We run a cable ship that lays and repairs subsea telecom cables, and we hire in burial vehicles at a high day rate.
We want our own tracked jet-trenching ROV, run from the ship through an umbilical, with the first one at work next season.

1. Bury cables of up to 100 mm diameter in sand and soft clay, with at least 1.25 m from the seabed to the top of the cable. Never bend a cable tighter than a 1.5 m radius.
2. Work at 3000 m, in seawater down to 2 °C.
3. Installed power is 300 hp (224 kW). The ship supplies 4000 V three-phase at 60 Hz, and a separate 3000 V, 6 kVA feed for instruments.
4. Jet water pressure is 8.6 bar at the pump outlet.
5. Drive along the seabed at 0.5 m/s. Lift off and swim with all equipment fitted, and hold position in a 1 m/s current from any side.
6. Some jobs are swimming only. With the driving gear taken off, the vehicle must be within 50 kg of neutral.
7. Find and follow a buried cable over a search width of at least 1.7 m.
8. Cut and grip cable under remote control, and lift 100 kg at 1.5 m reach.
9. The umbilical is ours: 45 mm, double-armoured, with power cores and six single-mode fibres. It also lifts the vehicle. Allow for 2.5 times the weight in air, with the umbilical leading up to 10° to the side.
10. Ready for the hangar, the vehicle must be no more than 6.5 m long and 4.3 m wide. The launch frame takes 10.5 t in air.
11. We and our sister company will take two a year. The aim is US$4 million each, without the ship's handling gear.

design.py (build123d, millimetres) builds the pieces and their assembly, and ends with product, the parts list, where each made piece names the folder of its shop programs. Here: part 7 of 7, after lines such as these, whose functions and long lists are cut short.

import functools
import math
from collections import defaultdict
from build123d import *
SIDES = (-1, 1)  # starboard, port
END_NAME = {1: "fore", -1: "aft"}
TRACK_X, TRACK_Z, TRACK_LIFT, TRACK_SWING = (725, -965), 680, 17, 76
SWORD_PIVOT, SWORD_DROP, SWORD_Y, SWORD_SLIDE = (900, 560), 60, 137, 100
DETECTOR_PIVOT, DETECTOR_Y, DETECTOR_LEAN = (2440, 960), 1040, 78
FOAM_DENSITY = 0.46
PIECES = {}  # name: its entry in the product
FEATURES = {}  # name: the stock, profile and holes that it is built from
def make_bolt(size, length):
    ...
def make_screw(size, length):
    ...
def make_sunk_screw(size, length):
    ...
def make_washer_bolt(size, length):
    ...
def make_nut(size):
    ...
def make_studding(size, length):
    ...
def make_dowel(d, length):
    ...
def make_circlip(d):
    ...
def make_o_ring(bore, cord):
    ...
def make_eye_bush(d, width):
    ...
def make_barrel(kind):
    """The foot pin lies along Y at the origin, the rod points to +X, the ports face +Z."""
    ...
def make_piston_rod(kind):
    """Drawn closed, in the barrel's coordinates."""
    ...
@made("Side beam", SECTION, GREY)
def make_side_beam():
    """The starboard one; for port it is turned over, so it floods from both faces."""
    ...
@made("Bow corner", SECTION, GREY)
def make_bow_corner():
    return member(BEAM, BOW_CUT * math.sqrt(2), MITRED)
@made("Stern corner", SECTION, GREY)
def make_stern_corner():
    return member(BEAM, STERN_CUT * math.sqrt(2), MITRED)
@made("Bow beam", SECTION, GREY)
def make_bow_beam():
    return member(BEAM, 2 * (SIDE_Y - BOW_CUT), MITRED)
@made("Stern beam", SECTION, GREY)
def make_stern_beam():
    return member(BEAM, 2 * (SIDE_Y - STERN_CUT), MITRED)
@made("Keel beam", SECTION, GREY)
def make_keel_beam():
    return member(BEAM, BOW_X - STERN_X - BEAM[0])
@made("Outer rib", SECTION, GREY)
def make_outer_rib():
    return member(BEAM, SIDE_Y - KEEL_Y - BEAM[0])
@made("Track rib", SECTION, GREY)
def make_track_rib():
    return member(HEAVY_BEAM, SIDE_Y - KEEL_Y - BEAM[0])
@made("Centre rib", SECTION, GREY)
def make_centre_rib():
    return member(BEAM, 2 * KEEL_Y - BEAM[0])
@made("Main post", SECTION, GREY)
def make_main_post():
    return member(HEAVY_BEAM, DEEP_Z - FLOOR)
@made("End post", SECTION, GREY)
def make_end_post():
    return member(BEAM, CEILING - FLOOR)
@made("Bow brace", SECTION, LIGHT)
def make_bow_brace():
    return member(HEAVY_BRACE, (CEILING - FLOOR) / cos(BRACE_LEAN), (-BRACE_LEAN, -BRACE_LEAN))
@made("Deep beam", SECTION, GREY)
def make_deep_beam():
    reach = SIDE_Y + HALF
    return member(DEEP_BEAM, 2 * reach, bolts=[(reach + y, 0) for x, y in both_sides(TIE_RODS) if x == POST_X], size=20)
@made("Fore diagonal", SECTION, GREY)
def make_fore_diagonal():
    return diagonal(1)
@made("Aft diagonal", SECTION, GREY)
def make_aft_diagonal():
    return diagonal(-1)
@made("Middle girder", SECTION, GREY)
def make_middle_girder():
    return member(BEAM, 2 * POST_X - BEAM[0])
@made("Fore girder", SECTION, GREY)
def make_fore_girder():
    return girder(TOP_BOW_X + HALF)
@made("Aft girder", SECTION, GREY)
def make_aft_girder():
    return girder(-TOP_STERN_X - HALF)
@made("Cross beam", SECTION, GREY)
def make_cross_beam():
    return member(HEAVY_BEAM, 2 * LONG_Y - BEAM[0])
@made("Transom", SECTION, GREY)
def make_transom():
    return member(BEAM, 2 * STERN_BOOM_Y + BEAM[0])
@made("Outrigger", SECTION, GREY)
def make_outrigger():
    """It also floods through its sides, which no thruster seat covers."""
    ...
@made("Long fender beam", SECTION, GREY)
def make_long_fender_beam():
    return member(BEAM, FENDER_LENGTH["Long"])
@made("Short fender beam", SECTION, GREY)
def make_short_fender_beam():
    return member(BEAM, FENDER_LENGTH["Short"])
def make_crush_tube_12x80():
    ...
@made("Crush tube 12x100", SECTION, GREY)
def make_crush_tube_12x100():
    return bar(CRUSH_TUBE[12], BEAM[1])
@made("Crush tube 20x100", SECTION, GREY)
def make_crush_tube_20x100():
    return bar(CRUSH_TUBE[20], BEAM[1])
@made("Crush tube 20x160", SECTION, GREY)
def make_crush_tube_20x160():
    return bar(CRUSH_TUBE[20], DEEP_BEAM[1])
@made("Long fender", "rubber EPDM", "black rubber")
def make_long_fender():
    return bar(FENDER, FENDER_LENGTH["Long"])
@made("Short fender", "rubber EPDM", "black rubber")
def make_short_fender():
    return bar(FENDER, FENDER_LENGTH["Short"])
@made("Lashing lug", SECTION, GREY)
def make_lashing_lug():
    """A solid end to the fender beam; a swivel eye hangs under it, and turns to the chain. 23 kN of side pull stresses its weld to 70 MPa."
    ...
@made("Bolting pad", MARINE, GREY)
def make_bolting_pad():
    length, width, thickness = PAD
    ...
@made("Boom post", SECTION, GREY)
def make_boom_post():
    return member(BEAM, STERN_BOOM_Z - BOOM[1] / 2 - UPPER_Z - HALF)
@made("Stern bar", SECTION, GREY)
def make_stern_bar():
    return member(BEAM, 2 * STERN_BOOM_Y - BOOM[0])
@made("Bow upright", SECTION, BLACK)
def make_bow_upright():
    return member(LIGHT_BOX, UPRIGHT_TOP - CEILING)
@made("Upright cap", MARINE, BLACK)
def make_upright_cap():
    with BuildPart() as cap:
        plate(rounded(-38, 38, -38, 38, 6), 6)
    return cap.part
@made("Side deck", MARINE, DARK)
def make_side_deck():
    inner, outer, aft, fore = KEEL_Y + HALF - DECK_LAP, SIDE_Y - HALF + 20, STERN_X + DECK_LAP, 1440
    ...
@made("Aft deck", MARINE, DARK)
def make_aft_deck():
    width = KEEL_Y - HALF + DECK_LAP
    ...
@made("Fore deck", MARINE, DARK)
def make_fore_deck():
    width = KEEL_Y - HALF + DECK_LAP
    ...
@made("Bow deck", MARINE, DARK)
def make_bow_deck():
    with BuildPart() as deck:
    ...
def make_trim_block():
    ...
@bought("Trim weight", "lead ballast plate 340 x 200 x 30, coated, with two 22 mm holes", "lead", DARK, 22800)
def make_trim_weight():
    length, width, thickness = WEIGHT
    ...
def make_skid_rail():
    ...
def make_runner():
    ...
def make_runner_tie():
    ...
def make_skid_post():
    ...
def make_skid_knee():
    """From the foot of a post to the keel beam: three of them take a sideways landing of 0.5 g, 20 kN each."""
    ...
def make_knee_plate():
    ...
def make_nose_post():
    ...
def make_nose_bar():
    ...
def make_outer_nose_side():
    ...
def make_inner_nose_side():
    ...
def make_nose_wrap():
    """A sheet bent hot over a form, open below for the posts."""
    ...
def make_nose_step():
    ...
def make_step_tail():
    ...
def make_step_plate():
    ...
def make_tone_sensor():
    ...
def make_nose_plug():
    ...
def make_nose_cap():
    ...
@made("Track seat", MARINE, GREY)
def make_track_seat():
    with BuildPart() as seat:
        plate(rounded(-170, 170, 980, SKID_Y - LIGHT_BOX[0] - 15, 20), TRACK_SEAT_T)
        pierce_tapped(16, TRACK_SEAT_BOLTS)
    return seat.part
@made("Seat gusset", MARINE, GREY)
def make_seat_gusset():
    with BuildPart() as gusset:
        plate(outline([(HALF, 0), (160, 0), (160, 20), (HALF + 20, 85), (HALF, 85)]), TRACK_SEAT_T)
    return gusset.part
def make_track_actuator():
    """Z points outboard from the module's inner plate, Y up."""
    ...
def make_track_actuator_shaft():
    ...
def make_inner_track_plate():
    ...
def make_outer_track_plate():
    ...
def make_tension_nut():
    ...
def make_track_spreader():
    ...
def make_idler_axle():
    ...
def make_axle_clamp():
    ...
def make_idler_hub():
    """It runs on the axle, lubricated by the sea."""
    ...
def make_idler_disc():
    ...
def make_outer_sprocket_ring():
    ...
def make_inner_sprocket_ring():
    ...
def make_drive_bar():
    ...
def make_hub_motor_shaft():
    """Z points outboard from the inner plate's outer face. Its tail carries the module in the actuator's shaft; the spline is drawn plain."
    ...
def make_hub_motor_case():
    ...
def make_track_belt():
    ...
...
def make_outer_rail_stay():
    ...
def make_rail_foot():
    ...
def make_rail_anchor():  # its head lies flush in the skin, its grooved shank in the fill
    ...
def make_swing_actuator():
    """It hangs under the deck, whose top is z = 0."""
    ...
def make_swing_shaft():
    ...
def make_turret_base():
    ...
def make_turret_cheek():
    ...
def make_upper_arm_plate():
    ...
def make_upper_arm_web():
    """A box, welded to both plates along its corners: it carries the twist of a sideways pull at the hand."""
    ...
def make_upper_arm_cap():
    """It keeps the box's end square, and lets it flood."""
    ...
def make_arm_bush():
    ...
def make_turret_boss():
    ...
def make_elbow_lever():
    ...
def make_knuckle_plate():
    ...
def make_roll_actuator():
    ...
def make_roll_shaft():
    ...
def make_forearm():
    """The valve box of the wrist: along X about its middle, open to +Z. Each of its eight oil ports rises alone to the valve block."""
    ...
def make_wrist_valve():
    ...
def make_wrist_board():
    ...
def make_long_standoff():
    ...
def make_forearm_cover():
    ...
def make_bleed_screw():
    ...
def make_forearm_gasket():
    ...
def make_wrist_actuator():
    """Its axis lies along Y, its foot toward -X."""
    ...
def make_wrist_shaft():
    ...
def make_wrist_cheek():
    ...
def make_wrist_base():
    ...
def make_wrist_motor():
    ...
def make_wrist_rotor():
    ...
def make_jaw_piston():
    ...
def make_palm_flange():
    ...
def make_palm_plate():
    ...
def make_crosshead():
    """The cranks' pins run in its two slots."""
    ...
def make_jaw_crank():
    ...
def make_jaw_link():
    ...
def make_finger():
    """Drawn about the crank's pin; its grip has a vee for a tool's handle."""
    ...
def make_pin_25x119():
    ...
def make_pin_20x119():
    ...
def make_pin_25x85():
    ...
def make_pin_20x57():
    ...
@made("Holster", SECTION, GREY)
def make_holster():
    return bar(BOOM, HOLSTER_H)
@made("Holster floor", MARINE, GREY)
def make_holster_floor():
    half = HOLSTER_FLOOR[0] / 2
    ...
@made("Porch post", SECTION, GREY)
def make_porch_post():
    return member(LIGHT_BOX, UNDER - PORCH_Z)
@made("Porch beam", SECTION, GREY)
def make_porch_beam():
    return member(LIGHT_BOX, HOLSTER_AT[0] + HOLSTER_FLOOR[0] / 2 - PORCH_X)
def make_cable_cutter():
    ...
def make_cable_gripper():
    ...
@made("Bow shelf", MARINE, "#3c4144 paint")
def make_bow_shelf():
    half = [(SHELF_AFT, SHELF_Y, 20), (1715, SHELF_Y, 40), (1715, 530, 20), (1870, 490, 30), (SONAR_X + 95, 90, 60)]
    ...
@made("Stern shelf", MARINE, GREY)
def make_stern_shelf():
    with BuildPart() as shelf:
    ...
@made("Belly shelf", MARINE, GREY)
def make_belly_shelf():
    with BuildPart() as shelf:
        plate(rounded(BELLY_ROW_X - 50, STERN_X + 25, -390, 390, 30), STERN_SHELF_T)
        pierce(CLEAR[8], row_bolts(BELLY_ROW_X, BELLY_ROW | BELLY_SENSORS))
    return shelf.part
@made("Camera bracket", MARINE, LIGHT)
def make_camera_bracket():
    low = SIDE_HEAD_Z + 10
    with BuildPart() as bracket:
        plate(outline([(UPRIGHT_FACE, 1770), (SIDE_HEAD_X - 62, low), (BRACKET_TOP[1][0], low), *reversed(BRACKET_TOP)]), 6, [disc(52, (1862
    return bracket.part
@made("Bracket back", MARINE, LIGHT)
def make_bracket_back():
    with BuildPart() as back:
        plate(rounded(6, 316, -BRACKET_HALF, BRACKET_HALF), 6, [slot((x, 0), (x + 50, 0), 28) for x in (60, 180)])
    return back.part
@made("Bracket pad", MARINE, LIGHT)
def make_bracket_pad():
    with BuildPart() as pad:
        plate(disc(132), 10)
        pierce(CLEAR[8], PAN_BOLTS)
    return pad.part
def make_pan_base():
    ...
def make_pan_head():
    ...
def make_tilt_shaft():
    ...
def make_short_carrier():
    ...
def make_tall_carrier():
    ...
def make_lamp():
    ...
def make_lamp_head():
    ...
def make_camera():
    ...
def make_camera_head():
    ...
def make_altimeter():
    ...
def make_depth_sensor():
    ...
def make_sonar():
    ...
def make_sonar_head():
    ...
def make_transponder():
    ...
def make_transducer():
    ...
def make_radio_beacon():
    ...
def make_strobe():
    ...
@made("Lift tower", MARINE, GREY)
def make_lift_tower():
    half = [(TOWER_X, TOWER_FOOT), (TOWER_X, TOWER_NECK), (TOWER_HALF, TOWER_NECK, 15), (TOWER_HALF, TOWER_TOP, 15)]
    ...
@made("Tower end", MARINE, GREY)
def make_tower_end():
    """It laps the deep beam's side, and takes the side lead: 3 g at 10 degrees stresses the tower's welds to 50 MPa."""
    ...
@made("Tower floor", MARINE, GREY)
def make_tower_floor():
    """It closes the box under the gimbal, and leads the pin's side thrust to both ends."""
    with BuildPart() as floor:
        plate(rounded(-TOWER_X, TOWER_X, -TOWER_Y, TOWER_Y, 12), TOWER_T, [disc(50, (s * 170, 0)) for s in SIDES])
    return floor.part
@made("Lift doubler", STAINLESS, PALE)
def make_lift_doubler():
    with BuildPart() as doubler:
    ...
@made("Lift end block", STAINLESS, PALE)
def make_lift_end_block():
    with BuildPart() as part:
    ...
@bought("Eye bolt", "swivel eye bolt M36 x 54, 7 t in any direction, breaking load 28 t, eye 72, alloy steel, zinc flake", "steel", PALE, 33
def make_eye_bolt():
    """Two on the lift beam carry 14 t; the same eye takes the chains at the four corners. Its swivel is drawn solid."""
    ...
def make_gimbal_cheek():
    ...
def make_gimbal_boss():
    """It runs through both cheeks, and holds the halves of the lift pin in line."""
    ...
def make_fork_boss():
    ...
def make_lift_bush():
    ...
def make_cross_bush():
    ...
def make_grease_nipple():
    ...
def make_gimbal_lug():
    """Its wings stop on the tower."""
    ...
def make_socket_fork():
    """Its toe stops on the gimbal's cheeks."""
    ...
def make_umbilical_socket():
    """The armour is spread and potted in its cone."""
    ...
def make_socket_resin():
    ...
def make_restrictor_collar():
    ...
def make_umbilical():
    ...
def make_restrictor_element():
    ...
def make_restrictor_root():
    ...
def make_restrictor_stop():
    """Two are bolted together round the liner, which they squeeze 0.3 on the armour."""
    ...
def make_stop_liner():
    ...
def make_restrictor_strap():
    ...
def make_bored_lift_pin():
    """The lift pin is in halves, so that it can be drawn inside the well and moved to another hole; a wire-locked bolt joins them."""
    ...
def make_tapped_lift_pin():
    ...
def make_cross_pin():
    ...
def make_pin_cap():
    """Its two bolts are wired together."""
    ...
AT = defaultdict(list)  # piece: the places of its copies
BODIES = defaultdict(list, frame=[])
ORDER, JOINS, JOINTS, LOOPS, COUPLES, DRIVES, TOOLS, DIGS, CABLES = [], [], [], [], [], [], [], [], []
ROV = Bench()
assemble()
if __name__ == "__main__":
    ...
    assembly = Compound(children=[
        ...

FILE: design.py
        *[at * make_swivel_housing() for at in AT["Swivel housing"]],  # Swivel housing
        *[at * make_riser() for at in AT["Riser"]],  # Riser
        *[at * make_riser_flange() for at in AT["Riser flange"]],  # Riser flange
        *[at * make_swivel_bush() for at in AT["Swivel bush"]],  # Swivel bush
        *[at * make_riser_gasket() for at in AT["Riser gasket"]],  # Riser gasket
        *[at * make_expansion_joint() for at in AT["Expansion joint"]],  # Expansion joint
        *[at * make_barrel("Sword") for at in AT["Sword cylinder"]],  # Sword cylinder
        *[at * make_piston_rod("Sword") for at in AT["Sword piston rod"]],  # Sword piston rod
        *[at * make_eye_bush(30, 35) for at in AT["Eye bush 30x35"]],  # Eye bush 30x35
        *[at * make_pin_30x78() for at in AT["Pin 30x78"]],  # Pin 30x78
        *[at * make_reservoir() for at in AT["Reservoir"]],  # Reservoir
        *[at * make_drain_filter() for at in AT["Drain filter"]],  # Drain filter
        *[at * make_filter_bracket() for at in AT["Filter bracket"]],  # Filter bracket
        *[at * make_compensator() for at in AT["Compensator"]],  # Compensator
        *[at * make_anode() for at in AT["Anode"]],  # Anode
        *[at * make_transformer() for at in AT["Transformer"]],  # Transformer
        *[at * make_runner() for at in AT["Runner"]],  # Runner
        *[at * make_runner_tie() for at in AT["Runner tie"]],  # Runner tie
        *[at * make_skid_post() for at in AT["Skid post"]],  # Skid post
        *[at * make_nose_post() for at in AT["Nose post"]],  # Nose post
        *[at * make_skid_rail() for at in AT["Skid rail"]],  # Skid rail
        *[at * make_crush_tube_12x80() for at in AT["Crush tube 12x80"]],  # Crush tube 12x80
        *[at * make_skid_knee() for at in AT["Skid knee"]],  # Skid knee
        *[at * make_knee_plate() for at in AT["Knee plate"]],  # Knee plate
        *[at * make_nose_bar() for at in AT["Nose bar"]],  # Nose bar
        *[at * make_nose_wrap() for at in AT["Nose wrap"]],  # Nose wrap
        *[at * make_inner_nose_side() for at in AT["Inner nose side"]],  # Inner nose side
        *[at * make_outer_nose_side() for at in AT["Outer nose side"]],  # Outer nose side
        *[at * make_nose_step() for at in AT["Nose step"]],  # Nose step
        *[at * make_step_tail() for at in AT["Step tail"]],  # Step tail
        *[at * make_step_plate() for at in AT["Step plate"]],  # Step plate
        *[at * make_tone_sensor() for at in AT["Tone sensor"]],  # Tone sensor
        *[at * make_nose_plug() for at in AT["Nose plug"]],  # Nose plug
        *[at * make_nose_cap() for at in AT["Nose cap"]],  # Nose cap
        *[at * make_washer_bolt(10, 35) for at in AT["Washer bolt M10x35"]],  # Washer bolt M10x35
        *[at * make_trim_block() for at in AT["Trim block"]],  # Trim block
        *[at * make_horizontal_thruster_pod() for at in AT["Horizontal thruster pod"]],  # Horizontal thruster pod
        *[at * make_horizontal_propeller() for at in AT["Horizontal propeller"]],  # Horizontal propeller
        *[at * make_horizontal_nozzle() for at in AT["Horizontal nozzle"]],  # Horizontal nozzle
        *[at * make_swing_actuator() for at in AT["Swing actuator"]],  # Swing actuator
        *[at * make_swing_shaft() for at in AT["Swing shaft"]],  # Swing shaft
        *[at * make_turret_base() for at in AT["Turret base"]],  # Turret base
        *[at * make_turret_cheek() for at in AT["Turret cheek"]],  # Turret cheek
        *[at * make_turret_boss() for at in AT["Turret boss"]],  # Turret boss
        *[at * make_upper_arm_web() for at in AT["Upper arm web"]],  # Upper arm web
        *[at * make_upper_arm_cap() for at in AT["Upper arm cap"]],  # Upper arm cap
        *[at * make_upper_arm_plate() for at in AT["Upper arm plate"]],  # Upper arm plate
        *[at * make_short_boss() for at in AT["Short boss"]],  # Short boss
        *[at * make_arm_bush() for at in AT["Arm bush"]],  # Arm bush
        *[at * make_forearm() for at in AT["Forearm"]],  # Forearm
        *[at * make_wrist_valve() for at in AT["Wrist valve"]],  # Wrist valve
        *[at * make_long_standoff() for at in AT["Long standoff"]],  # Long standoff
        *[at * make_wrist_board() for at in AT["Wrist board"]],  # Wrist board
        *[at * make_forearm_gasket() for at in AT["Forearm gasket"]],  # Forearm gasket
        *[at * make_forearm_cover() for at in AT["Forearm cover"]],  # Forearm cover
        *[at * make_bleed_screw() for at in AT["Bleed screw"]],  # Bleed screw
        *[at * make_roll_actuator() for at in AT["Roll actuator"]],  # Roll actuator
        *[at * make_roll_shaft() for at in AT["Roll shaft"]],  # Roll shaft
        *[at * make_wrist_actuator() for at in AT["Wrist actuator"]],  # Wrist actuator
        *[at * make_wrist_shaft() for at in AT["Wrist shaft"]],  # Wrist shaft
        *[at * make_wrist_base() for at in AT["Wrist base"]],  # Wrist base
        *[at * make_wrist_cheek() for at in AT["Wrist cheek"]],  # Wrist cheek
        *[at * make_wrist_motor() for at in AT["Wrist motor"]],  # Wrist motor
        *[at * make_wrist_rotor() for at in AT["Wrist rotor"]],  # Wrist rotor
        *[at * make_jaw_piston() for at in AT["Jaw piston"]],  # Jaw piston
        *[at * make_crosshead() for at in AT["Crosshead"]],  # Crosshead
        *[at * make_palm_flange() for at in AT["Palm flange"]],  # Palm flange
        *[at * make_palm_plate() for at in AT["Palm plate"]],  # Palm plate
        *[at * make_finger() for at in AT["Finger"]],  # Finger
        *[at * make_jaw_crank() for at in AT["Jaw crank"]],  # Jaw crank
        *[at * make_jaw_link() for at in AT["Jaw link"]],  # Jaw link
        *[at * make_knuckle_plate() for at in AT["Knuckle plate"]],  # Knuckle plate
        *[at * make_elbow_lever() for at in AT["Elbow lever"]],  # Elbow lever
        *[at * make_pin_25x85() for at in AT["Pin 25x85"]],  # Pin 25x85
        *[at * make_barrel("Arm") for at in AT["Arm cylinder"]],  # Arm cylinder
        *[at * make_piston_rod("Arm") for at in AT["Arm piston rod"]],  # Arm piston rod
        *[at * make_pin_20x57() for at in AT["Pin 20x57"]],  # Pin 20x57
        *[at * make_pin_25x119() for at in AT["Pin 25x119"]],  # Pin 25x119
        *[at * make_pin_20x119() for at in AT["Pin 20x119"]],  # Pin 20x119
        *[at * make_cable_cutter() for at in AT["Cable cutter"]],  # Cable cutter
        *[at * make_cable_gripper() for at in AT["Cable gripper"]],  # Cable gripper
        *[at * make_pan_base() for at in AT["Pan base"]],  # Pan base
        *[at * make_pan_head() for at in AT["Pan head"]],  # Pan head
        *[at * make_tilt_shaft() for at in AT["Tilt shaft"]],  # Tilt shaft
        *[at * make_tall_carrier() for at in AT["Tall carrier"]],  # Tall carrier
        *[at * make_lamp() for at in AT["Lamp"]],  # Lamp
        *[at * make_lamp_head() for at in AT["Lamp head"]],  # Lamp head
        *[at * make_camera() for at in AT["Camera"]],  # Camera
        *[at * make_camera_head() for at in AT["Camera head"]],  # Camera head
        *[at * make_junction_box() for at in AT["Junction box"]],  # Junction box
        *[at * make_terminal_rail() for at in AT["Terminal rail"]],  # Terminal rail
        *[at * make_transponder() for at in AT["Transponder"]],  # Transponder
        *[at * make_transducer() for at in AT["Transducer"]],  # Transducer
        *[at * make_short_carrier() for at in AT["Short carrier"]],  # Short carrier
        *[at * make_altimeter() for at in AT["Altimeter"]],  # Altimeter
        *[at * make_depth_sensor() for at in AT["Depth sensor"]],  # Depth sensor
        *[at * make_sonar() for at in AT["Sonar"]],  # Sonar
        *[at * make_sonar_head() for at in AT["Sonar head"]],  # Sonar head
        *[at * make_radio_beacon() for at in AT["Radio beacon"]],  # Radio beacon
        *[at * make_strobe() for at in AT["Strobe"]],  # Strobe
        *[at * make_aft_buoyancy_skin() for at in AT["Aft buoyancy skin"]],  # Aft buoyancy skin
        *[at * make_rail_anchor() for at in AT["Rail anchor"]],  # Rail anchor
        *[at * make_aft_buoyancy_fill() for at in AT["Aft buoyancy fill"]],  # Aft buoyancy fill
        *[at * make_grit_strip_n() for at in AT["Grit strip N"]],  # Grit strip N
        *[at * make_grit_strip_d() for at in AT["Grit strip D"]],  # Grit strip D
        *[at * make_grit_strip_o() for at in AT["Grit strip O"]],  # Grit strip O
        *[at * make_grit_strip_p() for at in AT["Grit strip P"]],  # Grit strip P
        *[at * make_grit_strip_g() for at in AT["Grit strip G"]],  # Grit strip G
        *[at * make_grit_strip_q() for at in AT["Grit strip Q"]],  # Grit strip Q
        *[at * make_grit_strip_r() for at in AT["Grit strip R"]],  # Grit strip R
        *[at * make_grit_strip_j() for at in AT["Grit strip J"]],  # Grit strip J
        *[at * make_grit_strip_s() for at in AT["Grit strip S"]],  # Grit strip S
        *[at * make_grit_strip_l() for at in AT["Grit strip L"]],  # Grit strip L
        *[at * make_grit_strip_t() for at in AT["Grit strip T"]],  # Grit strip T
        *[at * make_fore_buoyancy_skin() for at in AT["Fore buoyancy skin"]],  # Fore buoyancy skin
        *[at * make_fore_buoyancy_fill() for at in AT["Fore buoyancy fill"]],  # Fore buoyancy fill
        *[at * make_grit_strip_a() for at in AT["Grit strip A"]],  # Grit strip A
        *[at * make_grit_strip_b() for at in AT["Grit strip B"]],  # Grit strip B
        *[at * make_grit_strip_c() for at in AT["Grit strip C"]],  # Grit strip C
        *[at * make_grit_strip_e() for at in AT["Grit strip E"]],  # Grit strip E
        *[at * make_grit_strip_f() for at in AT["Grit strip F"]],  # Grit strip F
        *[at * make_grit_strip_h() for at in AT["Grit strip H"]],  # Grit strip H
        *[at * make_grit_strip_i() for at in AT["Grit strip I"]],  # Grit strip I
        *[at * make_grit_strip_k() for at in AT["Grit strip K"]],  # Grit strip K
        *[at * make_grit_strip_m() for at in AT["Grit strip M"]],  # Grit strip M
        *[at * make_gimbal_lug() for at in AT["Gimbal lug"]],  # Gimbal lug
        *[at * make_gimbal_cheek() for at in AT["Gimbal cheek"]],  # Gimbal cheek
        *[at * make_gimbal_boss() for at in AT["Gimbal boss"]],  # Gimbal boss
        *[at * make_lift_bush() for at in AT["Lift bush"]],  # Lift bush
        *[at * make_grease_nipple() for at in AT["Grease nipple"]],  # Grease nipple
        *[at * make_umbilical_socket() for at in AT["Umbilical socket"]],  # Umbilical socket
        *[at * make_socket_fork() for at in AT["Socket fork"]],  # Socket fork
        *[at * make_fork_boss() for at in AT["Fork boss"]],  # Fork boss
        *[at * make_cross_bush() for at in AT["Cross bush"]],  # Cross bush
        *[at * make_restrictor_collar() for at in AT["Restrictor collar"]],  # Restrictor collar
        *[at * make_umbilical() for at in AT["Umbilical"]],  # Umbilical
        *[at * make_socket_resin() for at in AT["Socket resin"]],  # Socket resin
        *[at * make_restrictor_root() for at in AT["Restrictor root"]],  # Restrictor root
        *[at * make_restrictor_strap() for at in AT["Restrictor strap"]],  # Restrictor strap
        *[at * make_restrictor_element() for at in AT["Restrictor element"]],  # Restrictor element
        *[at * make_restrictor_stop() for at in AT["Restrictor stop"]],  # Restrictor stop
        *[at * make_stop_liner() for at in AT["Stop liner"]],  # Stop liner
        *[at * make_washer_bolt(12, 110) for at in AT["Washer bolt M12x110"]],  # Washer bolt M12x110
        *[at * make_cross_pin() for at in AT["Cross pin"]],  # Cross pin
        *[at * make_pin_cap() for at in AT["Pin cap"]],  # Pin cap
        *[at * make_bored_lift_pin() for at in AT["Bored lift pin"]],  # Bored lift pin
        *[at * make_tapped_lift_pin() for at in AT["Tapped lift pin"]],  # Tapped lift pin
        *[at * make_vertical_thruster_pod() for at in AT["Vertical thruster pod"]],  # Vertical thruster pod
        *[at * make_vertical_propeller() for at in AT["Vertical propeller"]],  # Vertical propeller
        *[at * make_vertical_nozzle() for at in AT["Vertical nozzle"]],  # Vertical nozzle
        *[at * make_stern_rail() for at in AT["Stern rail"]],  # Stern rail
        *[at * make_starboard_rail() for at in AT["Starboard rail"]],  # Starboard rail
        *[at * make_port_rail() for at in AT["Port rail"]],  # Port rail
        *[at * make_rail_sleeve() for at in AT["Rail sleeve"]],  # Rail sleeve
        *[at * make_rail_post() for at in AT["Rail post"]],  # Rail post
        *[at * make_rail_foot() for at in AT["Rail foot"]],  # Rail foot
        *[at * make_inner_rail_stay() for at in AT["Inner rail stay"]],  # Inner rail stay
        *[at * make_outer_rail_stay() for at in AT["Outer rail stay"]],  # Outer rail stay
        *[at * make_detector_bar() for at in AT["Detector bar"]],  # Detector bar
        *[at * make_detector_arm() for at in AT["Detector arm"]],  # Detector arm
        *[at * make_detector_arm_cap() for at in AT["Detector arm cap"]],  # Detector arm cap
        *[at * make_detector_lug() for at in AT["Detector lug"]],  # Detector lug
        *[at * make_detector_panel() for at in AT["Detector panel"]],  # Detector panel
        *[at * make_coil_knob() for at in AT["Coil knob"]],  # Coil knob
        *[at * make_search_coil() for at in AT["Search coil"]],  # Search coil
        *[at * make_washer_bolt(12, 70) for at in AT["Washer bolt M12x70"]],  # Washer bolt M12x70
        *[at * make_barrel("Detector") for at in AT["Detector cylinder"]],  # Detector cylinder
        *[at * make_piston_rod("Detector") for at in AT["Detector piston rod"]],  # Detector piston rod
        *[at * make_eye_bush(25, 30) for at in AT["Eye bush 25x30"]],  # Eye bush 25x30
        *[at * make_pin_25x57() for at in AT["Pin 25x57"]],  # Pin 25x57
        *[at * make_track_actuator() for at in AT["Track actuator"]],  # Track actuator
        *[at * make_track_actuator_shaft() for at in AT["Track actuator shaft"]],  # Track actuator shaft
        *[at * make_inner_track_plate() for at in AT["Inner track plate"]],  # Inner track plate
        *[at * make_tension_nut() for at in AT["Tension nut"]],  # Tension nut
        *[at * make_track_spreader() for at in AT["Track spreader"]],  # Track spreader
        *[at * make_idler_axle() for at in AT["Idler axle"]],  # Idler axle
        *[at * make_axle_clamp() for at in AT["Axle clamp"]],  # Axle clamp
        *[at * make_idler_hub() for at in AT["Idler hub"]],  # Idler hub
        *[at * make_idler_disc() for at in AT["Idler disc"]],  # Idler disc
        *[at * make_washer_bolt(10, 40) for at in AT["Washer bolt M10x40"]],  # Washer bolt M10x40
        *[at * make_outer_sprocket_ring() for at in AT["Outer sprocket ring"]],  # Outer sprocket ring
        *[at * make_drive_bar() for at in AT["Drive bar"]],  # Drive bar
        *[at * make_inner_sprocket_ring() for at in AT["Inner sprocket ring"]],  # Inner sprocket ring
        *[at * make_hub_motor_shaft() for at in AT["Hub motor shaft"]],  # Hub motor shaft
        *[at * make_hub_motor_case() for at in AT["Hub motor case"]],  # Hub motor case
        *[at * make_track_belt() for at in AT["Track belt"]],  # Track belt
        *[at * make_outer_track_plate() for at in AT["Outer track plate"]],  # Outer track plate
        *[at * make_track_coupler() for at in AT["Track coupler"]],  # Track coupler
        *[at * make_bolt(8, 20) for at in AT["Bolt M8x20"]],  # Bolt M8x20
        *[at * make_bolt(8, 25) for at in AT["Bolt M8x25"]],  # Bolt M8x25
        *[at * make_bolt(8, 30) for at in AT["Bolt M8x30"]],  # Bolt M8x30
        *[at * make_bolt(10, 20) for at in AT["Bolt M10x20"]],  # Bolt M10x20
        *[at * make_bolt(10, 25) for at in AT["Bolt M10x25"]],  # Bolt M10x25
        *[at * make_bolt(10, 30) for at in AT["Bolt M10x30"]],  # Bolt M10x30
        *[at * make_bolt(12, 25) for at in AT["Bolt M12x25"]],  # Bolt M12x25
        *[at * make_bolt(12, 40) for at in AT["Bolt M12x40"]],  # Bolt M12x40
        *[at * make_bolt(12, 80) for at in AT["Bolt M12x80"]],  # Bolt M12x80
        *[at * make_bolt(12, 140) for at in AT["Bolt M12x140"]],  # Bolt M12x140
        *[at * make_bolt(12, 200) for at in AT["Bolt M12x200"]],  # Bolt M12x200
        *[at * make_bolt(16, 30) for at in AT["Bolt M16x30"]],  # Bolt M16x30
        *[at * make_bolt(16, 40) for at in AT["Bolt M16x40"]],  # Bolt M16x40
        *[at * make_bolt(16, 50) for at in AT["Bolt M16x50"]],  # Bolt M16x50
        *[at * make_bolt(16, 60) for at in AT["Bolt M16x60"]],  # Bolt M16x60
        *[at * make_bolt(16, 180) for at in AT["Bolt M16x180"]],  # Bolt M16x180
        *[at * make_bolt(20, 50) for at in AT["Bolt M20x50"]],  # Bolt M20x50
        *[at * make_bolt(20, 70) for at in AT["Bolt M20x70"]],  # Bolt M20x70
        *[at * make_circlip(20) for at in AT["Circlip 20"]],  # Circlip 20
        *[at * make_circlip(25) for at in AT["Circlip 25"]],  # Circlip 25
        *[at * make_circlip(30) for at in AT["Circlip 30"]],  # Circlip 30
        *[at * make_dowel(8, 24) for at in AT["Dowel 8x24"]],  # Dowel 8x24
        *[at * make_dowel(8, 28) for at in AT["Dowel 8x28"]],  # Dowel 8x28
        *[at * make_dowel(10, 28) for at in AT["Dowel 10x28"]],  # Dowel 10x28
        *[at * make_dowel(10, 50) for at in AT["Dowel 10x50"]],  # Dowel 10x50
        *[at * make_dowel(12, 35) for at in AT["Dowel 12x35"]],  # Dowel 12x35
        *[at * make_nut(12) for at in AT["Nut M12"]],  # Nut M12
        *[at * make_nut(16) for at in AT["Nut M16"]],  # Nut M16
        *[at * make_nut(20) for at in AT["Nut M20"]],  # Nut M20
        *[at * make_o_ring(106, 5) for at in AT["O-ring 106x5"]],  # O-ring 106x5
        *[at * make_o_ring(124, 4) for at in AT["O-ring 124x4"]],  # O-ring 124x4
        *[at * make_o_ring(142, 5) for at in AT["O-ring 142x5"]],  # O-ring 142x5
        *[at * make_o_ring(164, 4) for at in AT["O-ring 164x4"]],  # O-ring 164x4
        *[at * make_o_ring(203, 5.5) for at in AT["O-ring 203x5.5"]],  # O-ring 203x5.5
        *[at * make_screw(3, 6) for at in AT["Screw M3x6"]],  # Screw M3x6
        *[at * make_screw(4, 8) for at in AT["Screw M4x8"]],  # Screw M4x8
        *[at * make_screw(4, 12) for at in AT["Screw M4x12"]],  # Screw M4x12
        *[at * make_screw(5, 14) for at in AT["Screw M5x14"]],  # Screw M5x14
        *[at * make_screw(5, 16) for at in AT["Screw M5x16"]],  # Screw M5x16
        *[at * make_screw(5, 45) for at in AT["Screw M5x45"]],  # Screw M5x45
        *[at * make_screw(6, 16) for at in AT["Screw M6x16"]],  # Screw M6x16
        *[at * make_screw(6, 20) for at in AT["Screw M6x20"]],  # Screw M6x20
        *[at * make_screw(6, 25) for at in AT["Screw M6x25"]],  # Screw M6x25
        *[at * make_screw(8, 25) for at in AT["Screw M8x25"]],  # Screw M8x25
        *[at * make_screw(8, 30) for at in AT["Screw M8x30"]],  # Screw M8x30
        *[at * make_screw(8, 50) for at in AT["Screw M8x50"]],  # Screw M8x50
        *[at * make_sunk_screw(8, 25) for at in AT["Sunk screw M8x25"]],  # Sunk screw M8x25
        *[at * make_studding(12, 360) for at in AT["Studding M12x360"]],  # Studding M12x360
        *[at * make_studding(20, 230) for at in AT["Studding M20x230"]],  # Studding M20x230
        *[at * make_studding(20, 690) for at in AT["Studding M20x690"]],  # Studding M20x690
        *[at * make_studding(20, 910) for at in AT["Studding M20x910"]],  # Studding M20x910
        *[at * make_studding(20, 970) for at in AT["Studding M20x970"]],  # Studding M20x970
    ])

    for name, entry in PIECES.items():
        if FEATURES.get(name, {}).get("threads"):
            entry["threads"] = FEATURES[name]["threads"]
    for end in SIDES:
        PIECES[f"{END_NAME[end].capitalize()} buoyancy fill"]["grams"] = round(fill(end).volume / 1000 * FOAM_DENSITY)

    def each(joint, value):
        return {name["name"]: value for name in JOINTS if name["name"].endswith(joint)}

    def port_arm(*angles):
        return {f"port arm {joint}": angle for joint, angle in zip(("swing", "shoulder", "elbow", "wrist pitch", "wrist roll"), angles)}

    product = {
        "name": "XT300 tracked jet-trenching ROV",
        "yearly": 2,
        "pieces": PIECES,
        "bodies": BODIES,
        "joins": JOINS,
        "joints": JOINTS,
        "loops": LOOPS,
        "couples": COUPLES,
        "drives": DRIVES,
        "tools": TOOLS,
        # Supply rails, all from the ship through the umbilical and the termination box; the stop button is on the ship and opens their contactors:
        #   4000 V three-phase, 21 A each: the two motors, by "power" lines, started from the ship.
        #   3000 V, 2 A: the transformer, which gives 120 V DC, 34 A of its 50, to the power pod. Every branch leaves a pod through its breaker block.
        #   120 V, 25 A: the lamp dimmer board's six circuits; bow lamps by the junction boxes, stern and belly lamps direct.
        #   24 V, 36 A of the power supply's 63: valve packs and wrist boards 480 W, pump controls 80, pan and tilt heads 120, cameras 72,
        #   search coils 60, other sensors 50.
        #   24 V, 2.3 A of the logic supply's 6.3, which has its own 120 V branch: vehicle computer and multiplexer alone.
        #   Six fibres: from the splice tray in the termination box, through the fibre penetrator, to the multiplexer.
        #   210 bar oil, 280 L/min from each pump: that side's water pump and thruster pack, and on from there to the aft and fore packs;
        #   the return goes to its reservoir. The seven motors of a side drain through its filter to the reservoir, whose 0.7 bar compensates their cases.
        #   Compensating oil, 0.5 bar over the sea: fore compensators to the motors; outer ones to the aft packs, and on through the oil-filled
        #   leads to the other packs and the forearms; aft port to the termination box; aft starboard to both junction boxes. Each box is filled and bled
        #   through the plugs in its lid, and each forearm bled at the screw in its cover, so that no air stays in them.
        # Each thruster, track motor, actuator and cylinder hangs on a proportional valve at a station of PACKS or of a forearm, whose two coils have a
        # pulse-width switch each on the board beside them; the sensor's lead in the same loom goes to that board's inputs. The pumps' valves, the level
        # sensors, the altimeter and the depth sensor are wired to the vehicle computer. Load-holding valves are the brakes, and shut when the coils
        # drop. The sensors' tails inside the boxes are left out
        # The boards are nodes of the vehicle computer's RS485 bus, and centre their valves when it falls silent.
        "cables": CABLES,
        "order": ORDER,
        "balances": True,  # it swims
        "digs": DIGS + [copy for copies in BODIES.values() for copy in copies if copy.startswith(("Sword-", "Sword tip", "Sword lug", "Jet nozzle", "Depressor blade", "Depressor shoe"))],
        "show": [
            {"move": {**each("thruster", 1080), **each("power unit", 1080), **each("track swing", TRACK_SWING), "detector": DETECTOR_LEAN}, "seconds": 1.5},
            {"move": {**each("track", 360), **each("water pump", 1440), "sword depth": SWORD_DROP, "depressor": 62, **each("sword", SWORD_SLIDE)}, "seconds": 2},
            {"move": {**each("shoulder", -25), **each("elbow", 70), **each("wrist pitch", -40), **each("wrist roll", 90), **each("jaw", 14), "centre head pan": -90}, "seconds": 1.5},
            {"move": {**port_arm(-37, 6, 0, -36, -37), "starboard arm swing": -10, "starboard arm forearm roll": 60, "starboard arm jaw": -10, **each("tilt", 25)}, "seconds": 1.5},
            {"move": {**port_arm(-37, -1, 1.5, -30.5, -37), "port arm jaw": 0}, "seconds": 0.5},
        ],
        "spec": {"grams": 9500000, "size": [None, 3730, None], "volts": 4000, "watts": 224000, "ip": 68, "loads": [{"in": "Sword-1", "bar": 8.6}]},
    }
